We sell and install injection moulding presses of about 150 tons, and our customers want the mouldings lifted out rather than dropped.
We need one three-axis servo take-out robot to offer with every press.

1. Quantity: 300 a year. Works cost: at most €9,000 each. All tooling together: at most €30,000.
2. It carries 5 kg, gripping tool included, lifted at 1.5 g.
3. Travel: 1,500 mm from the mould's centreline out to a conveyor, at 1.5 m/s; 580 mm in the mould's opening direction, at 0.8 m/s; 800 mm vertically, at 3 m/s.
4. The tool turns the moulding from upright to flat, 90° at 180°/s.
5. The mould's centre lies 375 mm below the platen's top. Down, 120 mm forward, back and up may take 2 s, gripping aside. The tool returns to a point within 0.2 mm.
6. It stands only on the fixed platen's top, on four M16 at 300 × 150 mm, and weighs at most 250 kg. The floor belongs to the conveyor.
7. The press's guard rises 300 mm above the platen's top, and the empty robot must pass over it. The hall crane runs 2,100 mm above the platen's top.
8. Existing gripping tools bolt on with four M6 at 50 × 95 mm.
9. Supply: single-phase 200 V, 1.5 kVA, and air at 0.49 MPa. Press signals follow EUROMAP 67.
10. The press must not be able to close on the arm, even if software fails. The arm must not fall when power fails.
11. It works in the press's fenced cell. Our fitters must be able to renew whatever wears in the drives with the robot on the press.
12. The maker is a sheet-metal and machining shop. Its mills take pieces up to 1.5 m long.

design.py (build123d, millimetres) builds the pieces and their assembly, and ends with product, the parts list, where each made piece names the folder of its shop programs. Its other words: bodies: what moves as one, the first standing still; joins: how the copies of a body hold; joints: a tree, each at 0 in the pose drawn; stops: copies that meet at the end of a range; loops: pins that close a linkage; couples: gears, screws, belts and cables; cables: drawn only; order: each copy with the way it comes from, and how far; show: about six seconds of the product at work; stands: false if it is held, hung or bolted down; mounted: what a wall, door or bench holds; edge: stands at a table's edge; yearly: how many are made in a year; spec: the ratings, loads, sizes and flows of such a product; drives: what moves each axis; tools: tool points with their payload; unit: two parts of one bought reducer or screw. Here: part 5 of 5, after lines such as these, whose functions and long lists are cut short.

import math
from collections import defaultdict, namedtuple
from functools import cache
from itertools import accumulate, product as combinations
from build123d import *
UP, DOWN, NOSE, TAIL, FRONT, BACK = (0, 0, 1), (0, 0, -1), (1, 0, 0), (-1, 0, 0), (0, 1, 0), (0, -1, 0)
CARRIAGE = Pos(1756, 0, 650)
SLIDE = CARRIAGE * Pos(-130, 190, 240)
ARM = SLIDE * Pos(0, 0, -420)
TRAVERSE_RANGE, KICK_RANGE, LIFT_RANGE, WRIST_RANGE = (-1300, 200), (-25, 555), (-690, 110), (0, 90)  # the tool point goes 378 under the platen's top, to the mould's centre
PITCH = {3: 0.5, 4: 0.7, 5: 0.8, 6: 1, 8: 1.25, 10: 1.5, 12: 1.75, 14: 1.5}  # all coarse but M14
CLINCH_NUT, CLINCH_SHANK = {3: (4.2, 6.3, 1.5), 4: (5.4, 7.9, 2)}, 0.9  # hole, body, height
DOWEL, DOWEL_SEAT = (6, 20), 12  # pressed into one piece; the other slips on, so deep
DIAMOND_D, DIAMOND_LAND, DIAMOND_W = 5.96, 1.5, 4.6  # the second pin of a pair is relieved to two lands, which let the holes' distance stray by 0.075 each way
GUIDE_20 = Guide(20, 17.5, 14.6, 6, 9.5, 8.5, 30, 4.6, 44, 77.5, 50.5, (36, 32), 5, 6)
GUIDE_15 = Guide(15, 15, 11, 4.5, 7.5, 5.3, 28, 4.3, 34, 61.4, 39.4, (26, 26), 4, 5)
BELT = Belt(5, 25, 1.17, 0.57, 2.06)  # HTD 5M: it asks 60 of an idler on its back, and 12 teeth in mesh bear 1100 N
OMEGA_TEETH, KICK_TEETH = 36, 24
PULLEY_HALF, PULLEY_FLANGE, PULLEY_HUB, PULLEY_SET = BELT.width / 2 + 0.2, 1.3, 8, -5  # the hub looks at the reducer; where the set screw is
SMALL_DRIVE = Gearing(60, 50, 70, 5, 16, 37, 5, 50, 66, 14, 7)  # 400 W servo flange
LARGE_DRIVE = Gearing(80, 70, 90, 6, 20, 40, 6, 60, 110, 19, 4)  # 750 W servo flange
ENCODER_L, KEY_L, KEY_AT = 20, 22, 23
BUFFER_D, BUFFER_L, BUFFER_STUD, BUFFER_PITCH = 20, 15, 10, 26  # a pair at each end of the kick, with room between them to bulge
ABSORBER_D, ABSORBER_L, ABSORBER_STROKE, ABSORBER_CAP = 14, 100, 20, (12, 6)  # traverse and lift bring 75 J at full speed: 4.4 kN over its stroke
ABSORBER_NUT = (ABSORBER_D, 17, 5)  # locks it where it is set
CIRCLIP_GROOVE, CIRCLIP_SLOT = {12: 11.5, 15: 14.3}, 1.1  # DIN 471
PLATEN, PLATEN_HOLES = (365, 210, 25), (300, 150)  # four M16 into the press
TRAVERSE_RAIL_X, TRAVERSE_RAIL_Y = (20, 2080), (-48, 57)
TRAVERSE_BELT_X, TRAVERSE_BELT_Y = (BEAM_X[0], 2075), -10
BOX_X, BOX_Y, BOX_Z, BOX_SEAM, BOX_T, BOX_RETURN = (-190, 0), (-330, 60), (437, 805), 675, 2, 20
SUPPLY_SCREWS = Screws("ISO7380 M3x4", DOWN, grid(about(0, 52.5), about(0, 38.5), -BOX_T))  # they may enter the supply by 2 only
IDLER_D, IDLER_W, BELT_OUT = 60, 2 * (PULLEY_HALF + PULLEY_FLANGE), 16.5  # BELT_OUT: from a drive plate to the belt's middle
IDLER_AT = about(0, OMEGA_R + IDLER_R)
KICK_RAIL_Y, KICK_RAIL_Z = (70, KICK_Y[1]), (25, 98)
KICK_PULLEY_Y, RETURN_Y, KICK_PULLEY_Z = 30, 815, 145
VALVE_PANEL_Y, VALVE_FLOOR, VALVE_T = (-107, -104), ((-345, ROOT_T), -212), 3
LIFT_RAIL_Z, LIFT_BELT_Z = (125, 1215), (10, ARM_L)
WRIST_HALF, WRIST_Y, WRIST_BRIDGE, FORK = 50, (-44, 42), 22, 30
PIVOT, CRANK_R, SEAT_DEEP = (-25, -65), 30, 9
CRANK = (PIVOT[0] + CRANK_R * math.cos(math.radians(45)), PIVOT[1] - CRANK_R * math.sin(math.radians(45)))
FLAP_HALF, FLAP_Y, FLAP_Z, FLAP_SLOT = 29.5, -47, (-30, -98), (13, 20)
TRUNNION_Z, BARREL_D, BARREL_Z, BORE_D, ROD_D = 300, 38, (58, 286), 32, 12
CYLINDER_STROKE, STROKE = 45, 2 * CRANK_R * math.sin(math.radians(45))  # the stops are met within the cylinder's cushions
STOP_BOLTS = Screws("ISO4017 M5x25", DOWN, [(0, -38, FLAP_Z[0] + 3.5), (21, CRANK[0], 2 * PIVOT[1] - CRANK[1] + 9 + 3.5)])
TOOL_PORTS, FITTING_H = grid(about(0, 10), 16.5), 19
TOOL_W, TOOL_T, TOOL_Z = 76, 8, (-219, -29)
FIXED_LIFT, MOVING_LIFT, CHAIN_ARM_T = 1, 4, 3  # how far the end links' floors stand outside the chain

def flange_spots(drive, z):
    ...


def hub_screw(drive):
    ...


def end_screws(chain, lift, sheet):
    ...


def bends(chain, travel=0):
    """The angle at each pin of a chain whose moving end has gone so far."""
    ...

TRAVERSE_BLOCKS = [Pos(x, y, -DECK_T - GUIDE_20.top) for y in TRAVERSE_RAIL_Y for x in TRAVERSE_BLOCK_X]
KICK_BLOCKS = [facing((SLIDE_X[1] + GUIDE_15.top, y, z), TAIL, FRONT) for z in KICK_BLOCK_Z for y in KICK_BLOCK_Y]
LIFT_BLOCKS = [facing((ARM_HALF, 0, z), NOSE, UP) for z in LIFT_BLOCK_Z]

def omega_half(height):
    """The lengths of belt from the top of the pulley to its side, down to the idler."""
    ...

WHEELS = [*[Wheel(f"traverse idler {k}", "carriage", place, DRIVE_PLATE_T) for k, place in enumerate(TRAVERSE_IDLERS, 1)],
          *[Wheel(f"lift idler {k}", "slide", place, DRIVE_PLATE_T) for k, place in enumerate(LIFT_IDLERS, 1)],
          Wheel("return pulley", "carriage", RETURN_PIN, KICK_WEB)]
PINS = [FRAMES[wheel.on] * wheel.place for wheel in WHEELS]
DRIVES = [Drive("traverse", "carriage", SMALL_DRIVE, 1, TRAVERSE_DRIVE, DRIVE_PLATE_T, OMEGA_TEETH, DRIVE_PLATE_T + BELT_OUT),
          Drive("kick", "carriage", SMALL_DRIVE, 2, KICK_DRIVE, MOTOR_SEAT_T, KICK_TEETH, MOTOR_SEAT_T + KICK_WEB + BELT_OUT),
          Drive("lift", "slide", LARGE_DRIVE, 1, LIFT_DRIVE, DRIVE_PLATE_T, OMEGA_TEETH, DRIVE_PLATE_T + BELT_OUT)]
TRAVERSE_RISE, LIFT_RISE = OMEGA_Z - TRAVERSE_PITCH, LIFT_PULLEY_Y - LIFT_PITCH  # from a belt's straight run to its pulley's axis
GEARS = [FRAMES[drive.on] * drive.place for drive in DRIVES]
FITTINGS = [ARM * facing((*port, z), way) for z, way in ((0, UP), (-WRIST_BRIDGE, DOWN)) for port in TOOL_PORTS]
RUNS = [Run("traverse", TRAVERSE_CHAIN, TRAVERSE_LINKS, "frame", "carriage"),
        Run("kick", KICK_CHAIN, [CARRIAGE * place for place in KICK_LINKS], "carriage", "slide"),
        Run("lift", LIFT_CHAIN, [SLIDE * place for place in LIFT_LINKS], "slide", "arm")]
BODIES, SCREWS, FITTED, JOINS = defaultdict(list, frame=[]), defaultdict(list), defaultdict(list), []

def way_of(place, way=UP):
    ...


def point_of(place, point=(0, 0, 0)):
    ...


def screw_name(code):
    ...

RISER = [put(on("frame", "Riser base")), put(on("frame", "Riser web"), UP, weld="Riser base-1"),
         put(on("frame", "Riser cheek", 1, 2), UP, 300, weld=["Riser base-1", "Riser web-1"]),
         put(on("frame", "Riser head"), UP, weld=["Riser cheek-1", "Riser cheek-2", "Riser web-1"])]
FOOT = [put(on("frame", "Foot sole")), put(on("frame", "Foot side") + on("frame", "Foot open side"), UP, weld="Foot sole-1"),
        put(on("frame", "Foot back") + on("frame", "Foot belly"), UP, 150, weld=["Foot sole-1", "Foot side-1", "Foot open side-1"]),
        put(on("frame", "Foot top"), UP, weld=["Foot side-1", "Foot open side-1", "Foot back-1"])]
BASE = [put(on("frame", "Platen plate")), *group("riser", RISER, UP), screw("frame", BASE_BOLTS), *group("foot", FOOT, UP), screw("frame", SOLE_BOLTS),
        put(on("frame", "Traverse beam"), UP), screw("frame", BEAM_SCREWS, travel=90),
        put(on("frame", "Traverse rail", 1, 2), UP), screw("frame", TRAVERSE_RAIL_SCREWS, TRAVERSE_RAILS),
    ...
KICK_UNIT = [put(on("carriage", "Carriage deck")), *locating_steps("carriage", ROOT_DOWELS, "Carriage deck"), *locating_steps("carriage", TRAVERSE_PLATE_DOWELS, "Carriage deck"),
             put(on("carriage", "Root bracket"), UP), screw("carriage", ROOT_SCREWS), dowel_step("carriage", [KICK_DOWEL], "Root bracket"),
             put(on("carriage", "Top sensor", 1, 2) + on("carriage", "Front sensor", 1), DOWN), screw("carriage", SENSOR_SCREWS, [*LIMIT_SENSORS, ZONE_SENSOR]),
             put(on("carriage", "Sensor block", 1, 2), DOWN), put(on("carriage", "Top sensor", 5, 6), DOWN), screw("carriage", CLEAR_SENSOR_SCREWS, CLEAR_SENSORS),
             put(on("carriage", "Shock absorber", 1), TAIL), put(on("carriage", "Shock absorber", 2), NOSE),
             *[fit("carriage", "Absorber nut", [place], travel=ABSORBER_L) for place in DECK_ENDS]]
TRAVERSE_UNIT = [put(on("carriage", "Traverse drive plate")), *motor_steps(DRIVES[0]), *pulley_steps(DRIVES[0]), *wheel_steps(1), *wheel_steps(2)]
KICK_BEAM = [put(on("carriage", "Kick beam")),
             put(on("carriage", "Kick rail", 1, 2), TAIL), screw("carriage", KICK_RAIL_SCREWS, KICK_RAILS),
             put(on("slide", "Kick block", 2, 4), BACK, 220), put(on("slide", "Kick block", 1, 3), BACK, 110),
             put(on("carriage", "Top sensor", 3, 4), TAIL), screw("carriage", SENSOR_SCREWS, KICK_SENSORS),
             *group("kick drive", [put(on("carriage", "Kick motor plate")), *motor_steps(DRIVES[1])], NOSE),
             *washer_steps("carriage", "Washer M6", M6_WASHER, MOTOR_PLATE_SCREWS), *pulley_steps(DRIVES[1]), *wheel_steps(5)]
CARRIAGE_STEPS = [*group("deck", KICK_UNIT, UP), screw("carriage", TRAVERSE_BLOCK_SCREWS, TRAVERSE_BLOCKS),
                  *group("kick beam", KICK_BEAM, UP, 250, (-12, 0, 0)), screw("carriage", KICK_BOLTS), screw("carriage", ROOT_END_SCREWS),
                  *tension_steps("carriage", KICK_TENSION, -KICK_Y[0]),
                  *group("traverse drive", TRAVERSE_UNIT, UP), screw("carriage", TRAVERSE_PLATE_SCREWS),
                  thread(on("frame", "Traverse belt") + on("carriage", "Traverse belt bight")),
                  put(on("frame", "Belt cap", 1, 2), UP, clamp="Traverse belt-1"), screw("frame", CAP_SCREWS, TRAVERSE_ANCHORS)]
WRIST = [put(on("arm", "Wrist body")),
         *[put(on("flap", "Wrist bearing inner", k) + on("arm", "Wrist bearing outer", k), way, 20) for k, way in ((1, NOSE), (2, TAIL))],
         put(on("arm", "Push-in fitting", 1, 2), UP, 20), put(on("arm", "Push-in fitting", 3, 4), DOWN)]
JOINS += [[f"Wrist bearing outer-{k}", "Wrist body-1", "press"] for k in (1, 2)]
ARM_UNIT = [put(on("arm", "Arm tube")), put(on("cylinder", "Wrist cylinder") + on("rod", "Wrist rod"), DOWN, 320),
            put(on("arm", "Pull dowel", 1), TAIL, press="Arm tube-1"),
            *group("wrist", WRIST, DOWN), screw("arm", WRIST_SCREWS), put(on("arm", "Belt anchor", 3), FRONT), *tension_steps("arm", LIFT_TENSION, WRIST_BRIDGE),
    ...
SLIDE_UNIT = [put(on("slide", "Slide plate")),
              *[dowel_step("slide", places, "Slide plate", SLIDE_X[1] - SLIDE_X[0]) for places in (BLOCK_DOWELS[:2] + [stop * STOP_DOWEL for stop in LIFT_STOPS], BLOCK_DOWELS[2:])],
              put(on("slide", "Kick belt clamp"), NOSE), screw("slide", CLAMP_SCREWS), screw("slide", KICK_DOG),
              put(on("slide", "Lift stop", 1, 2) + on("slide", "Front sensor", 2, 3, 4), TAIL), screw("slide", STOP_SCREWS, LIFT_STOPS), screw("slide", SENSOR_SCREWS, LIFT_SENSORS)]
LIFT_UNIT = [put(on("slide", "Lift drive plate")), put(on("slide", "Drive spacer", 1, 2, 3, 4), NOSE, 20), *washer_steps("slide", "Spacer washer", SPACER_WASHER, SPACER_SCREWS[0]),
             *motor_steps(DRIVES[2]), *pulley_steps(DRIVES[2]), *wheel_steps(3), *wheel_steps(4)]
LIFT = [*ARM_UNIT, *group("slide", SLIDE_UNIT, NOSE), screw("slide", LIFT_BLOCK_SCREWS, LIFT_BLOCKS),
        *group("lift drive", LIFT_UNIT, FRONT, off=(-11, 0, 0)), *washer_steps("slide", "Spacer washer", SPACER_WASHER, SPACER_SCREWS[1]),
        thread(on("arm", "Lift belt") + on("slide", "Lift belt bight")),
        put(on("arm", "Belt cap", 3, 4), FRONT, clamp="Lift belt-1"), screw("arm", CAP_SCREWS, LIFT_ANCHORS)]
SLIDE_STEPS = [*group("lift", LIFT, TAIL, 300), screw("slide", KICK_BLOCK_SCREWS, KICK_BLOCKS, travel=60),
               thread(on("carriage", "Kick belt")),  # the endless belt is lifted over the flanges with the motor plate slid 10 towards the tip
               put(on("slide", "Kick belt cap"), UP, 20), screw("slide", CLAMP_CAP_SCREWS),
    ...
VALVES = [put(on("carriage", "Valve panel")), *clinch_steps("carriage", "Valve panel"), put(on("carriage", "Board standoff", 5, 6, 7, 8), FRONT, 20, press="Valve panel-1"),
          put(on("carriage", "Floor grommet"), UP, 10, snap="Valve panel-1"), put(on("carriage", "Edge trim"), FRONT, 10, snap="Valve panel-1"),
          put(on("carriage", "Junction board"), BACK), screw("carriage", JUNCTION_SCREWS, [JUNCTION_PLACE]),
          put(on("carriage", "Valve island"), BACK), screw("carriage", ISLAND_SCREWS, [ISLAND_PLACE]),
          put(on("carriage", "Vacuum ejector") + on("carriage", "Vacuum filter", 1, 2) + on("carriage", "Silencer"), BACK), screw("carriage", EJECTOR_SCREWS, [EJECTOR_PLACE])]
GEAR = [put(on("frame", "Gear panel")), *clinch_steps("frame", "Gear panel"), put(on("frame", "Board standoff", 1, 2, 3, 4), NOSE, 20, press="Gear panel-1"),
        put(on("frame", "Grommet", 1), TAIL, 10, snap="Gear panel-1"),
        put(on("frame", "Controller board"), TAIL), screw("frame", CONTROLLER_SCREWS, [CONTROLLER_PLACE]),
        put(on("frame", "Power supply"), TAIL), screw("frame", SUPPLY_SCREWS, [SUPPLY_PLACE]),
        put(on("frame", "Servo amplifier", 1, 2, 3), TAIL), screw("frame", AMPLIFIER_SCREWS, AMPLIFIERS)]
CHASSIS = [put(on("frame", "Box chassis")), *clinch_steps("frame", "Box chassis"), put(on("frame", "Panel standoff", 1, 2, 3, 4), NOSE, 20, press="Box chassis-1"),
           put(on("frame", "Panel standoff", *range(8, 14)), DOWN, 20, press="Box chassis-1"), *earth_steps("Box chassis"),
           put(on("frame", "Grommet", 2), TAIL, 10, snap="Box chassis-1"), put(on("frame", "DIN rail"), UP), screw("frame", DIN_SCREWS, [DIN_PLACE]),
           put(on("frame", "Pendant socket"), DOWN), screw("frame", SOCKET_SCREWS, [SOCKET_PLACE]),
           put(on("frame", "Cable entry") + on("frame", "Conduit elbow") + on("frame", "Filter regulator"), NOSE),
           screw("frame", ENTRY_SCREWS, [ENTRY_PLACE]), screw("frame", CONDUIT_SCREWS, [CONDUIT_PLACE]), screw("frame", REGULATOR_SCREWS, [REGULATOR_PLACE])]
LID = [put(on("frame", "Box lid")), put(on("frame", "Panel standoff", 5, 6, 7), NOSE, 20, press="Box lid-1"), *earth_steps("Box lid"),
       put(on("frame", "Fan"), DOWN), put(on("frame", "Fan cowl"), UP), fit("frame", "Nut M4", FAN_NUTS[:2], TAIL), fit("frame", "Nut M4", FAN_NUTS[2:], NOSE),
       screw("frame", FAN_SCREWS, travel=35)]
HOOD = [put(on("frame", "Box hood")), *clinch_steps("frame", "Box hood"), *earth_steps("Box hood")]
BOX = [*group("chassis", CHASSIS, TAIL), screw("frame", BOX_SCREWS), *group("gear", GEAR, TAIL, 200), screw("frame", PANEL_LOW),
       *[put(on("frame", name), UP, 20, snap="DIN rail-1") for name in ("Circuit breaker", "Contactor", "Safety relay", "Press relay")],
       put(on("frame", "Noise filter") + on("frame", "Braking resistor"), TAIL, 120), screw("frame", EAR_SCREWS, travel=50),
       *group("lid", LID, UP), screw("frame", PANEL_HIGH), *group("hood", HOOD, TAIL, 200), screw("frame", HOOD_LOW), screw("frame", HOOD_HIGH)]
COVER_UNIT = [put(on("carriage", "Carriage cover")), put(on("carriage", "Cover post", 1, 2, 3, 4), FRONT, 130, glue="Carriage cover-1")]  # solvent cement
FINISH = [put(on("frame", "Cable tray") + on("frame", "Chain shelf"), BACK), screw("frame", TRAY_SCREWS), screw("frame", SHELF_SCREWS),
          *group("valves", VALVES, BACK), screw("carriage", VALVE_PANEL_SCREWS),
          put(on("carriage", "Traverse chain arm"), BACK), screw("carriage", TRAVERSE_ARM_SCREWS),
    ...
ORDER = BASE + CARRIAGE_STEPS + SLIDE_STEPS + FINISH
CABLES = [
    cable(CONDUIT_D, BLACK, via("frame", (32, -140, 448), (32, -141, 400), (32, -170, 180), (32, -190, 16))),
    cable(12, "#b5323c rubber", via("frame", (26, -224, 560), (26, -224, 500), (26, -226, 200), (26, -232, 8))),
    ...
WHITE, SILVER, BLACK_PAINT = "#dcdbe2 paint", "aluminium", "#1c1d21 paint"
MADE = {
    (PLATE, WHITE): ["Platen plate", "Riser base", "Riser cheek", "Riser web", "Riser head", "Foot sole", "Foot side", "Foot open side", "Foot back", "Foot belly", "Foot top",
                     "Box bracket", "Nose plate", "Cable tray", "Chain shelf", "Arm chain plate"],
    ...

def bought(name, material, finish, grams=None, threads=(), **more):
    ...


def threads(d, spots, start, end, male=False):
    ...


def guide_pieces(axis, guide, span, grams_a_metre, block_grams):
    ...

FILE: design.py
def drive_pieces(drive, motor, grams):
    size, back, spots = drive.square, -drive.reducer_l, flange_spots(drive, 0)
    _, y, z = hub_screw(drive).spots[0]
    reducer = f"planetary reducer {size} frame, {drive.ratio}:1, sealed, 5 arcmin"
    return {f"Reducer {size} housing": bought(reducer, "aluminium", SILVER if drive is SMALL_DRIVE else BLACK_PAINT, grams[0], threads(drive.thread, spots, 0, -13) + threads(drive.thread - 1, spots, back, back + 11)),
            f"Reducer {size} output": bought(reducer, "steel", "steel"),
            f"Reducer {size} input": bought(reducer, "steel", "steel", threads=[{"male": False, "d": 4, "pitch": PITCH[4], "from": [-0.5, y, z], "to": [-11, y, z]}]),
            f"Motor {size} case": bought(motor, "aluminium", BLACK_PAINT, grams[1]), f"Motor {size} rotor": bought(motor, "steel", "steel"),
            f"Motor {size} encoder": bought(motor, "PBT-GF30", "black plastic", grams[2]),
            f"Key {drive.key}": bought(f"parallel key DIN 6885 A {drive.key} x {drive.key} x {KEY_L}", "steel C45", "steel")}


def pulley_piece(drive):
    r = drive.gearing.shaft / 2
    return bought(f"timing pulley HTD {BELT.pitch}M, {drive.teeth} teeth, for a belt {BELT.width} wide, bore {drive.gearing.shaft} with keyway", "aluminium", SILVER,
                  threads=[{"male": False, "d": 5, "pitch": PITCH[5], "from": [0, r + 8, PULLEY_SET], "to": [0, r, PULLEY_SET]}])


def belt_piece(kind):
    return bought(f"timing belt HTD {BELT.pitch}M, {BELT.width} wide, polyurethane with steel cord, {kind}", "rubber", "#dfe0c4 rubber", flexible=True)


def open_belt_pieces(axis, span, rise):
    """One belt, whose straight run and bight are drawn as two parts; it is cut to whole teeth."""
    length = span[1] - span[0] + 2 * (sum(omega_half(rise)) - IDLER_AT[1])
    return dict.fromkeys((f"{axis} belt", f"{axis} belt bight"), belt_piece(f"open, cut {BELT.pitch * int(length / BELT.pitch)} long"))


def chain_pieces(run):
    chain, name = run.chain, f"{run.axis.capitalize()} chain"
    sold = f"energy chain {chain.width} x {chain.height}, pitch {chain.pitch}, with end links and strain-relief combs"
    ends = {f"{name} {end} end": bought(sold, "PA6-GF30", "#24262d plastic", threads=threads(chain.thread, end_screws(chain, 0, 0).spots, -chain.height / 2 - lift, 5 - chain.height / 2))
            for end, lift in (("fixed", FIXED_LIFT), ("moving", MOVING_LIFT))}
    return {f"{name} link": bought(sold, "PA6-GF30", "#24262d plastic"), **ends}


CYLINDER = f"tandem air cylinder {BORE_D} x {CYLINDER_STROKE}, double acting, trunnion and rod eye, air cushions, flow controls, two reed switches"
EJECTOR_UNIT = "vacuum ejector with vacuum switch 24 V, silencer and two filters"
PIECES = {
    **{name: {"folder": name.lower().replace(" ", "_"), "material": material, "finish": finish} for (material, finish), names in MADE.items() for name in names},
    **{screw_name(code): {"bought": code} for code in SCREWS},
    **guide_pieces("Traverse", GUIDE_20, TRAVERSE_RAIL_X, 2210, 300), **guide_pieces("Kick", GUIDE_15, KICK_RAIL_Y, 1450, 180), **guide_pieces("Lift", GUIDE_20, LIFT_RAIL_Z, 2210, 300),
    **drive_pieces(SMALL_DRIVE, "AC servo motor 200 V 400 W, 1.27 N m, 3000 rpm, 5000 at most, 17-bit absolute encoder", (650, 850, 60)),
    **drive_pieces(LARGE_DRIVE, "AC servo motor 200 V 750 W, 2.4 N m, 3000 rpm, 5000 at most, 24 V spring brake of 3.8 N m, 17-bit absolute encoder", (1400, 2500, 90)),
    **{f"{drive.axis.capitalize()} pulley": pulley_piece(drive) for drive in DRIVES},
    "Return pulley": bought(f"toothed idler pulley HTD {BELT.pitch}M, {KICK_TEETH} teeth, for a belt {BELT.width} wide, bored for two 6902 bearings", "aluminium", SILVER),
    **open_belt_pieces("Traverse", TRAVERSE_BELT_X, TRAVERSE_RISE), **open_belt_pieces("Lift", LIFT_BELT_Z, LIFT_RISE),
    "Kick belt": belt_piece(f"endless, {2 * (RETURN_Y - KICK_PULLEY_Y) + KICK_TEETH * BELT.pitch} long"),
    **{name: piece for run in RUNS for name, piece in chain_pieces(run).items()},
    **{f"{use} bearing {ring}": {"bought": f"BEARING {size}"} for use, size in (("Idler", 6902), ("Wrist", 6901)) for ring in ("inner", "outer")},
    **{f"Circlip {d}": bought(f"shaft circlip DIN 471 {d} x 1, groove {groove} x 1.1", "spring steel", "blackened spring steel") for d, groove in CIRCLIP_GROOVE.items()},
    "Dowel 6x20": {"bought": "ISO2338 6x20"}, "Pull dowel": bought("hardened dowel pin with internal thread ISO 8735 8 x 55", "steel", "ground steel"),
    "Diamond pin": bought(f"hardened diamond locating pin, press-in shank {DOWEL[0]} m6, head {DIAMOND_D}, {DOWEL[1]} long", "steel", "ground steel"),
    **{name: bought(f"thick washer DIN 7349 M{d}", "mild steel", "zinc steel") for name, d in (("Pin washer", 8), ("Spacer washer", 6))}, "Washer M6": {"bought": "ISO7089 M6"},
    "Nut M4": {"bought": "ISO4032 M4"}, "Lock nut": {"bought": "ISO4035 M5"}, "Tension nut": {"bought": "ISO7040 M5"},
    **{f"Clinch nut M{d}": {"bought": f"CLINCH M{d}"} for d in CLINCH_NUT},
    "Panel standoff": {"bought": "STANDOFF M4x10"}, "Board standoff": {"bought": "STANDOFF M3x10"}, "Earth stud": {"bought": "STUD M4x8"},
    "Buffer": bought("urethane buffer 20 x 15 with steel stud M6 x 10", "rubber", "black rubber", 12, threads(6, [(0, 0)], 0, -BUFFER_STUD, True)),
    "Shock absorber": bought("hydraulic emergency shock absorber M14 x 1.5, stroke 20, 100 J, with urethane cap", "steel", "blackened steel", 75,
                             threads(ABSORBER_D, [(0, 0)], 0, ABSORBER_L - ABSORBER_STROKE - ABSORBER_CAP[1], True)),
    "Absorber nut": bought("lock nut M14 x 1.5, 17 across flats, 5 high", "steel", "blackened steel", threads=threads(ABSORBER_D, [(0, 0)], 0, ABSORBER_NUT[2])),
    **{f"{face} sensor": bought(f"inductive proximity switch 17 x 17 x 28, {face.lower()} sensing, 5 mm, 24 V PNP, opening and closing outputs", "PBT-GF30", "#c2402c plastic", 20)
       for face in ("Top", "Front")},
    "Wrist cylinder": bought(CYLINDER, "aluminium", SILVER, 500), "Wrist rod": bought(CYLINDER, "steel", "chrome", 290),
    "Push-in fitting": bought("push-in pneumatic fitting M5, 6 mm tube, straight, 10 bar", "brass", "nickel", 11, threads(5, [(0, 0)], 0, -4, True)),
    "Valve island": bought("valve island, four 3/2 solenoid valves 24 V 1 W, with pilot check valves, silencers and pressure switch", "aluminium", "#3a3d44 plastic", 620),
    "Vacuum ejector": bought(EJECTOR_UNIT, "PBT-GF30", "black plastic", 260), "Vacuum filter": bought(EJECTOR_UNIT, "PC", "white plastic", 12),
    "Silencer": bought(EJECTOR_UNIT, "brass", "brass", 20),
    "Filter regulator": bought("filter regulator G1/4 with shut-off valve, gauge and bracket, 0.05 to 0.7 MPa", "aluminium", "#d9d6cc paint", 380),
    "Servo amplifier": bought("servo amplifier 200 V, to 750 W, 4.1 A, 12.3 A peak, with two-channel safe torque off, dynamic brake and brake output", "aluminium", "#3a3d44 plastic", 1100),
    "Power supply": bought("enclosed power supply 24 V 108 W, 4.5 A, 129 x 97 x 30", "aluminium", SILVER, 340, threads(3, SUPPLY_SCREWS.spots, 0, 3)),
    "DIN rail": bought("top-hat rail 35 x 7.5, EN 60715, 170 long", "mild steel", "zinc steel"),
    "Circuit breaker": bought("circuit breaker, two poles, 250 V 15 A", "PA6", "light grey plastic", 220),
    "Contactor": bought("contactor 250 V 20 A, coil 24 V", "PA6", "grey plastic", 360),
    "Safety relay": bought("safety relay, 24 V, three two-channel inputs (stop, guard, enabling switch), four guided contacts, contactor feedback", "PA6", "yellow plastic", 180),
    "Press relay": bought("interface module of three relays with guided contacts, coils 24 V, and terminals for the press's signals", "PA6", "grey plastic", 150),
    "Noise filter": bought("mains noise filter 250 V 16 A", "mild steel", "zinc steel", 250),
    "Braking resistor": bought("braking resistor 50 ohm 80 W, aluminium clad, 140 x 40 x 20", "aluminium", SILVER, 200),
    "Earth washer": bought("toothed lock washer DIN 6798 A 4.3", "spring steel", "zinc steel"),
    **{name: bought(f"rubber grommet for a 12 mm hole, 12 x 8, {t} mm panel", "rubber", "black rubber", flexible=True) for name, t in (("Grommet", BOX_T), ("Floor grommet", VALVE_T))},
    "Edge trim": bought("grommet strip for a 3 mm edge", "rubber", "black rubber"),
    "Earth lug": bought("insulated ring terminal M4, 2.5 mm2", "copper", "tin"),
    "Fan": bought("axial fan 80 x 80 x 25, 24 V 2.4 W, ball bearings", "PBT-GF30", "black plastic", 75),
    "Fan cowl": bought("rain cowl with filter mat for an 80 fan, IP43", "ABS", "black plastic", 60),
    "Cable clip": bought("flat cable clamp 38 x 6, screwed", "PA6", "black plastic", 4),
    "Cable entry": bought("cable entry frame with strain-relief inserts, seven cables", "PA6", "black plastic", 70),
    "Conduit elbow": bought("flanged elbow for corrugated conduit 28", "PA6", "#55565c plastic", 60),
    "Pendant socket": bought("circular panel socket, 16 pins, for the pendant", "zinc", "nickel", 35),
    "Tool socket": bought("flanged sensor socket M8, 3 pins, 24 V", "zinc", "nickel", 8),
    "Warning plate": bought("printed warning plate 80 x 50 x 0.5, self-adhesive: let the arm down or prop it", "aluminium", "#f2c230 paint"),
    "Signal lamp": bought("LED signal lamp 24 V 1 W, dome 36, snap-in for a 22 mm hole", "PC", "white plastic", 25),
}
PIECES["Carriage cover"]["inside"] = "black plastic"
PIECES["Hex bolt M12x35"]["finish"] = "blackened steel"
PIECES["Wrist body"]["threads"] = threads(5, TOOL_PORTS + STOP_BOLTS.spots, -WRIST_BRIDGE, 0)


def hinge(name, parent, place, way=UP, point=(0, 0, 0), **more):
    return {"name": name, "type": "hinge", "on": parent, "moves": more.pop("moves", name), "at": point_of(place, point), "axis": way_of(place, way), **more}


def slide(name, parent, moves, at, axis, travel):
    return {"name": name, "type": "slide", "on": parent, "moves": moves, "at": at, "axis": list(axis), "range": list(travel)}


def chain_joints(run):
    drawn = bends(run.chain)
    return [hinge(f"{run.axis} link {k}", f"{run.axis} link {k - 1}" if k > 1 else run.start, run.places[k], BACK, range=[round(end - drawn[k - 1], 2) for end in (-0.5, 30.5)], limp=True)
            for k in range(1, run.chain.count + 1)]


def cycle(stations, seconds):
    """Straight moves between stations (traverse, kick, lift, wrist), two chain pitches at a time."""
    moves, here = [], (0, 0, 0, 0)
    for there, time in zip(stations, seconds):
        count = max(1, *(round(abs(b - a) / 2 / run.chain.pitch) for a, b, run in zip(here, there, RUNS)))
        for step in range(1, count + 1):
            now = [a + (b - a) * step / count for a, b in zip(here, there)]
            move = {"wrist": now[3]}
            for run, travel in zip(RUNS, now):
                turned = [b - a for a, b in zip(bends(run.chain), bends(run.chain, travel))]
                move |= {run.axis: travel, **{f"{run.axis} link {k}": round(turned[k - 1], 3) for k in range(2, run.chain.count)}}
            moves.append({"move": move, "seconds": round(time / count, 3), "steady": True})
        here = there
    return moves


product = {
    "name": "Three-axis servo take-out robot for injection moulding",
    "yearly": 300,
    "pieces": PIECES,
    "bodies": dict(BODIES),
    "joins": JOINS,
    "joints": [
        slide("traverse", "frame", "carriage", point_of(CARRIAGE * TRAVERSE_BLOCKS[0], (0, 0, 10)), NOSE, TRAVERSE_RANGE),
        slide("kick", "carriage", "slide", point_of(SLIDE * KICK_BLOCKS[2], (0, 0, 10)), FRONT, KICK_RANGE),
        slide("lift", "slide", "arm", point_of(SLIDE * LIFT_BLOCKS[0], (0, 0, 10)), UP, LIFT_RANGE),
        hinge("wrist", "arm", ARM, NOSE, (0, *PIVOT), moves="flap", range=list(WRIST_RANGE)),
        hinge("cylinder", "arm", ARM, NOSE, (0, CRANK[0], TRUNNION_Z), range=[0, 2]),
        slide("rod", "cylinder", "rod", point_of(ARM, (0, CRANK[0], BARREL_Z[0])), UP, (0, math.ceil(STROKE))),
        *[hinge(f"{drive.axis} {part}", drive.on, place) for drive, place in zip(DRIVES, GEARS) for part in ("pulley", "rotor")],
        *[hinge(wheel.body, wheel.on, place, point=(0, 0, BELT_OUT)) for wheel, place in zip(WHEELS, PINS)],
        *[joint for run in RUNS for joint in chain_joints(run)],
    ],
    "stops": [{"joint": "wrist", "at": at, "between": ["Wrist flap-1", f"Hex bolt M5x25-{k}"]} for k, at in enumerate(WRIST_RANGE, 1)],
    "loops": [{"between": ["rod", "flap"], "at": point_of(ARM, (0, *CRANK)), "axis": list(NOSE)},
              *[{"between": [f"{run.axis} link {run.chain.count}", run.end], "at": point_of(run.places[-1]), "axis": way_of(run.places[-1], BACK)} for run in RUNS]],
    "couples": [
        # Each omega pulley is in mesh with its open belt, whose ends the anchors hold by the teeth; the idlers only roll on its back
        *[{"follows": f"{axis.lower()} pulley", "drive": axis.lower(), "ratio": -360 / OMEGA_TEETH / BELT.pitch, "between": [f"{axis} pulley-1", f"Belt anchor-{k}"], "belt": f"{axis} belt bight-1"}
          for axis, k in (("Traverse", 1), ("Lift", 3))],
        *[{"follows": f"traverse idler {k}", "drive": "traverse", "between": [f"Idler-{k}", "Traverse belt-1"], "friction": True} for k in (1, 2)],
        *[{"follows": f"lift idler {k}", "drive": "lift", "between": [f"Idler-{k + 2}", "Lift belt-1"], "friction": True} for k in (1, 2)],
        {"follows": "kick pulley", "drive": "kick", "ratio": 360 / KICK_TEETH / BELT.pitch, "between": ["Kick pulley-1", "Kick belt clamp-1"], "belt": "Kick belt-1"},
        {"follows": "return pulley", "drive": "kick pulley", "between": ["Return pulley-1", "Kick pulley-1"], "belt": "Kick belt-1"},
        *[{"follows": f"{drive.axis} rotor", "drive": f"{drive.axis} pulley", "ratio": drive.gearing.ratio, "unit": True,
           "between": [f"Reducer {drive.gearing.square} {part}-{drive.number}" for part in ("input", "output")]} for drive in DRIVES],
    ],
    "drives": [  # motor torque x ratio x 0.95, over the pulley's pitch radius
        {"joint": "traverse", "by": ["Motor 60 case-1", "Motor 60 rotor-1"], "rated": 295, "peak": 882, "speed": 1500},
        {"joint": "kick", "by": ["Motor 60 case-2", "Motor 60 rotor-2"], "rated": 442, "peak": 1100, "speed": 800},  # limited by its amplifier from 1323, for the belt's teeth
        {"joint": "lift", "by": ["Motor 80 case-1", "Motor 80 rotor-1"], "rated": 318, "peak": 955, "speed": 3000, "brake": True},
        {"joint": "wrist", "by": ["Wrist cylinder-1", "Wrist rod-1"], "rated": 14.4, "peak": 14.4, "speed": 180},  # pulling, at 0.49 MPa
    ],
    "tools": [{"on": "Tool plate-1", "at": point_of(ARM, (0, FLAP_Y - TOOL_T, -158)), "payload_kg": 5}],
    "cables": CABLES,
    "order": ORDER,
    # Up and over the mould; down, onto the moulding, back and up; then out, flip, set down and home.
    "show": cycle([(0, 300, 100, 0), (-1300, 300, 100, 0), (-1300, 300, -670, 0), (-1300, 180, -670, 0), (-1300, 300, -670, 0), (-1300, 300, 100, 0), (0, 300, 100, 90),
                   (0, 300, -400, 90), (0, 0, 0, 0)], (0.45, 1.2, 0.5, 0.22, 0.22, 0.5, 1.3, 0.55, 0.9)),
    "stands": False,
    "mounted": ["Platen plate-1"],
    "edge": [0, 1, PLATEN[1] / 2],
    "spec": {
        "grams": 220000,
        "volts": 200, "watts": 1500,
        "loads": [{"on": "Tool plate-1", "newtons": 125, "way": list(DOWN)}],  # the payload, lifted at 1.5 g
        "flows": [{"of": "air", "bar": 5, "in": point_of(upper, (0, 0, 1)), "out": point_of(lower, (0, 0, 1)), "bore": 2} for upper, lower in zip(FITTINGS, FITTINGS[2:])],
        "mates": [["Tool plate-1", "M6"]],
    },
}
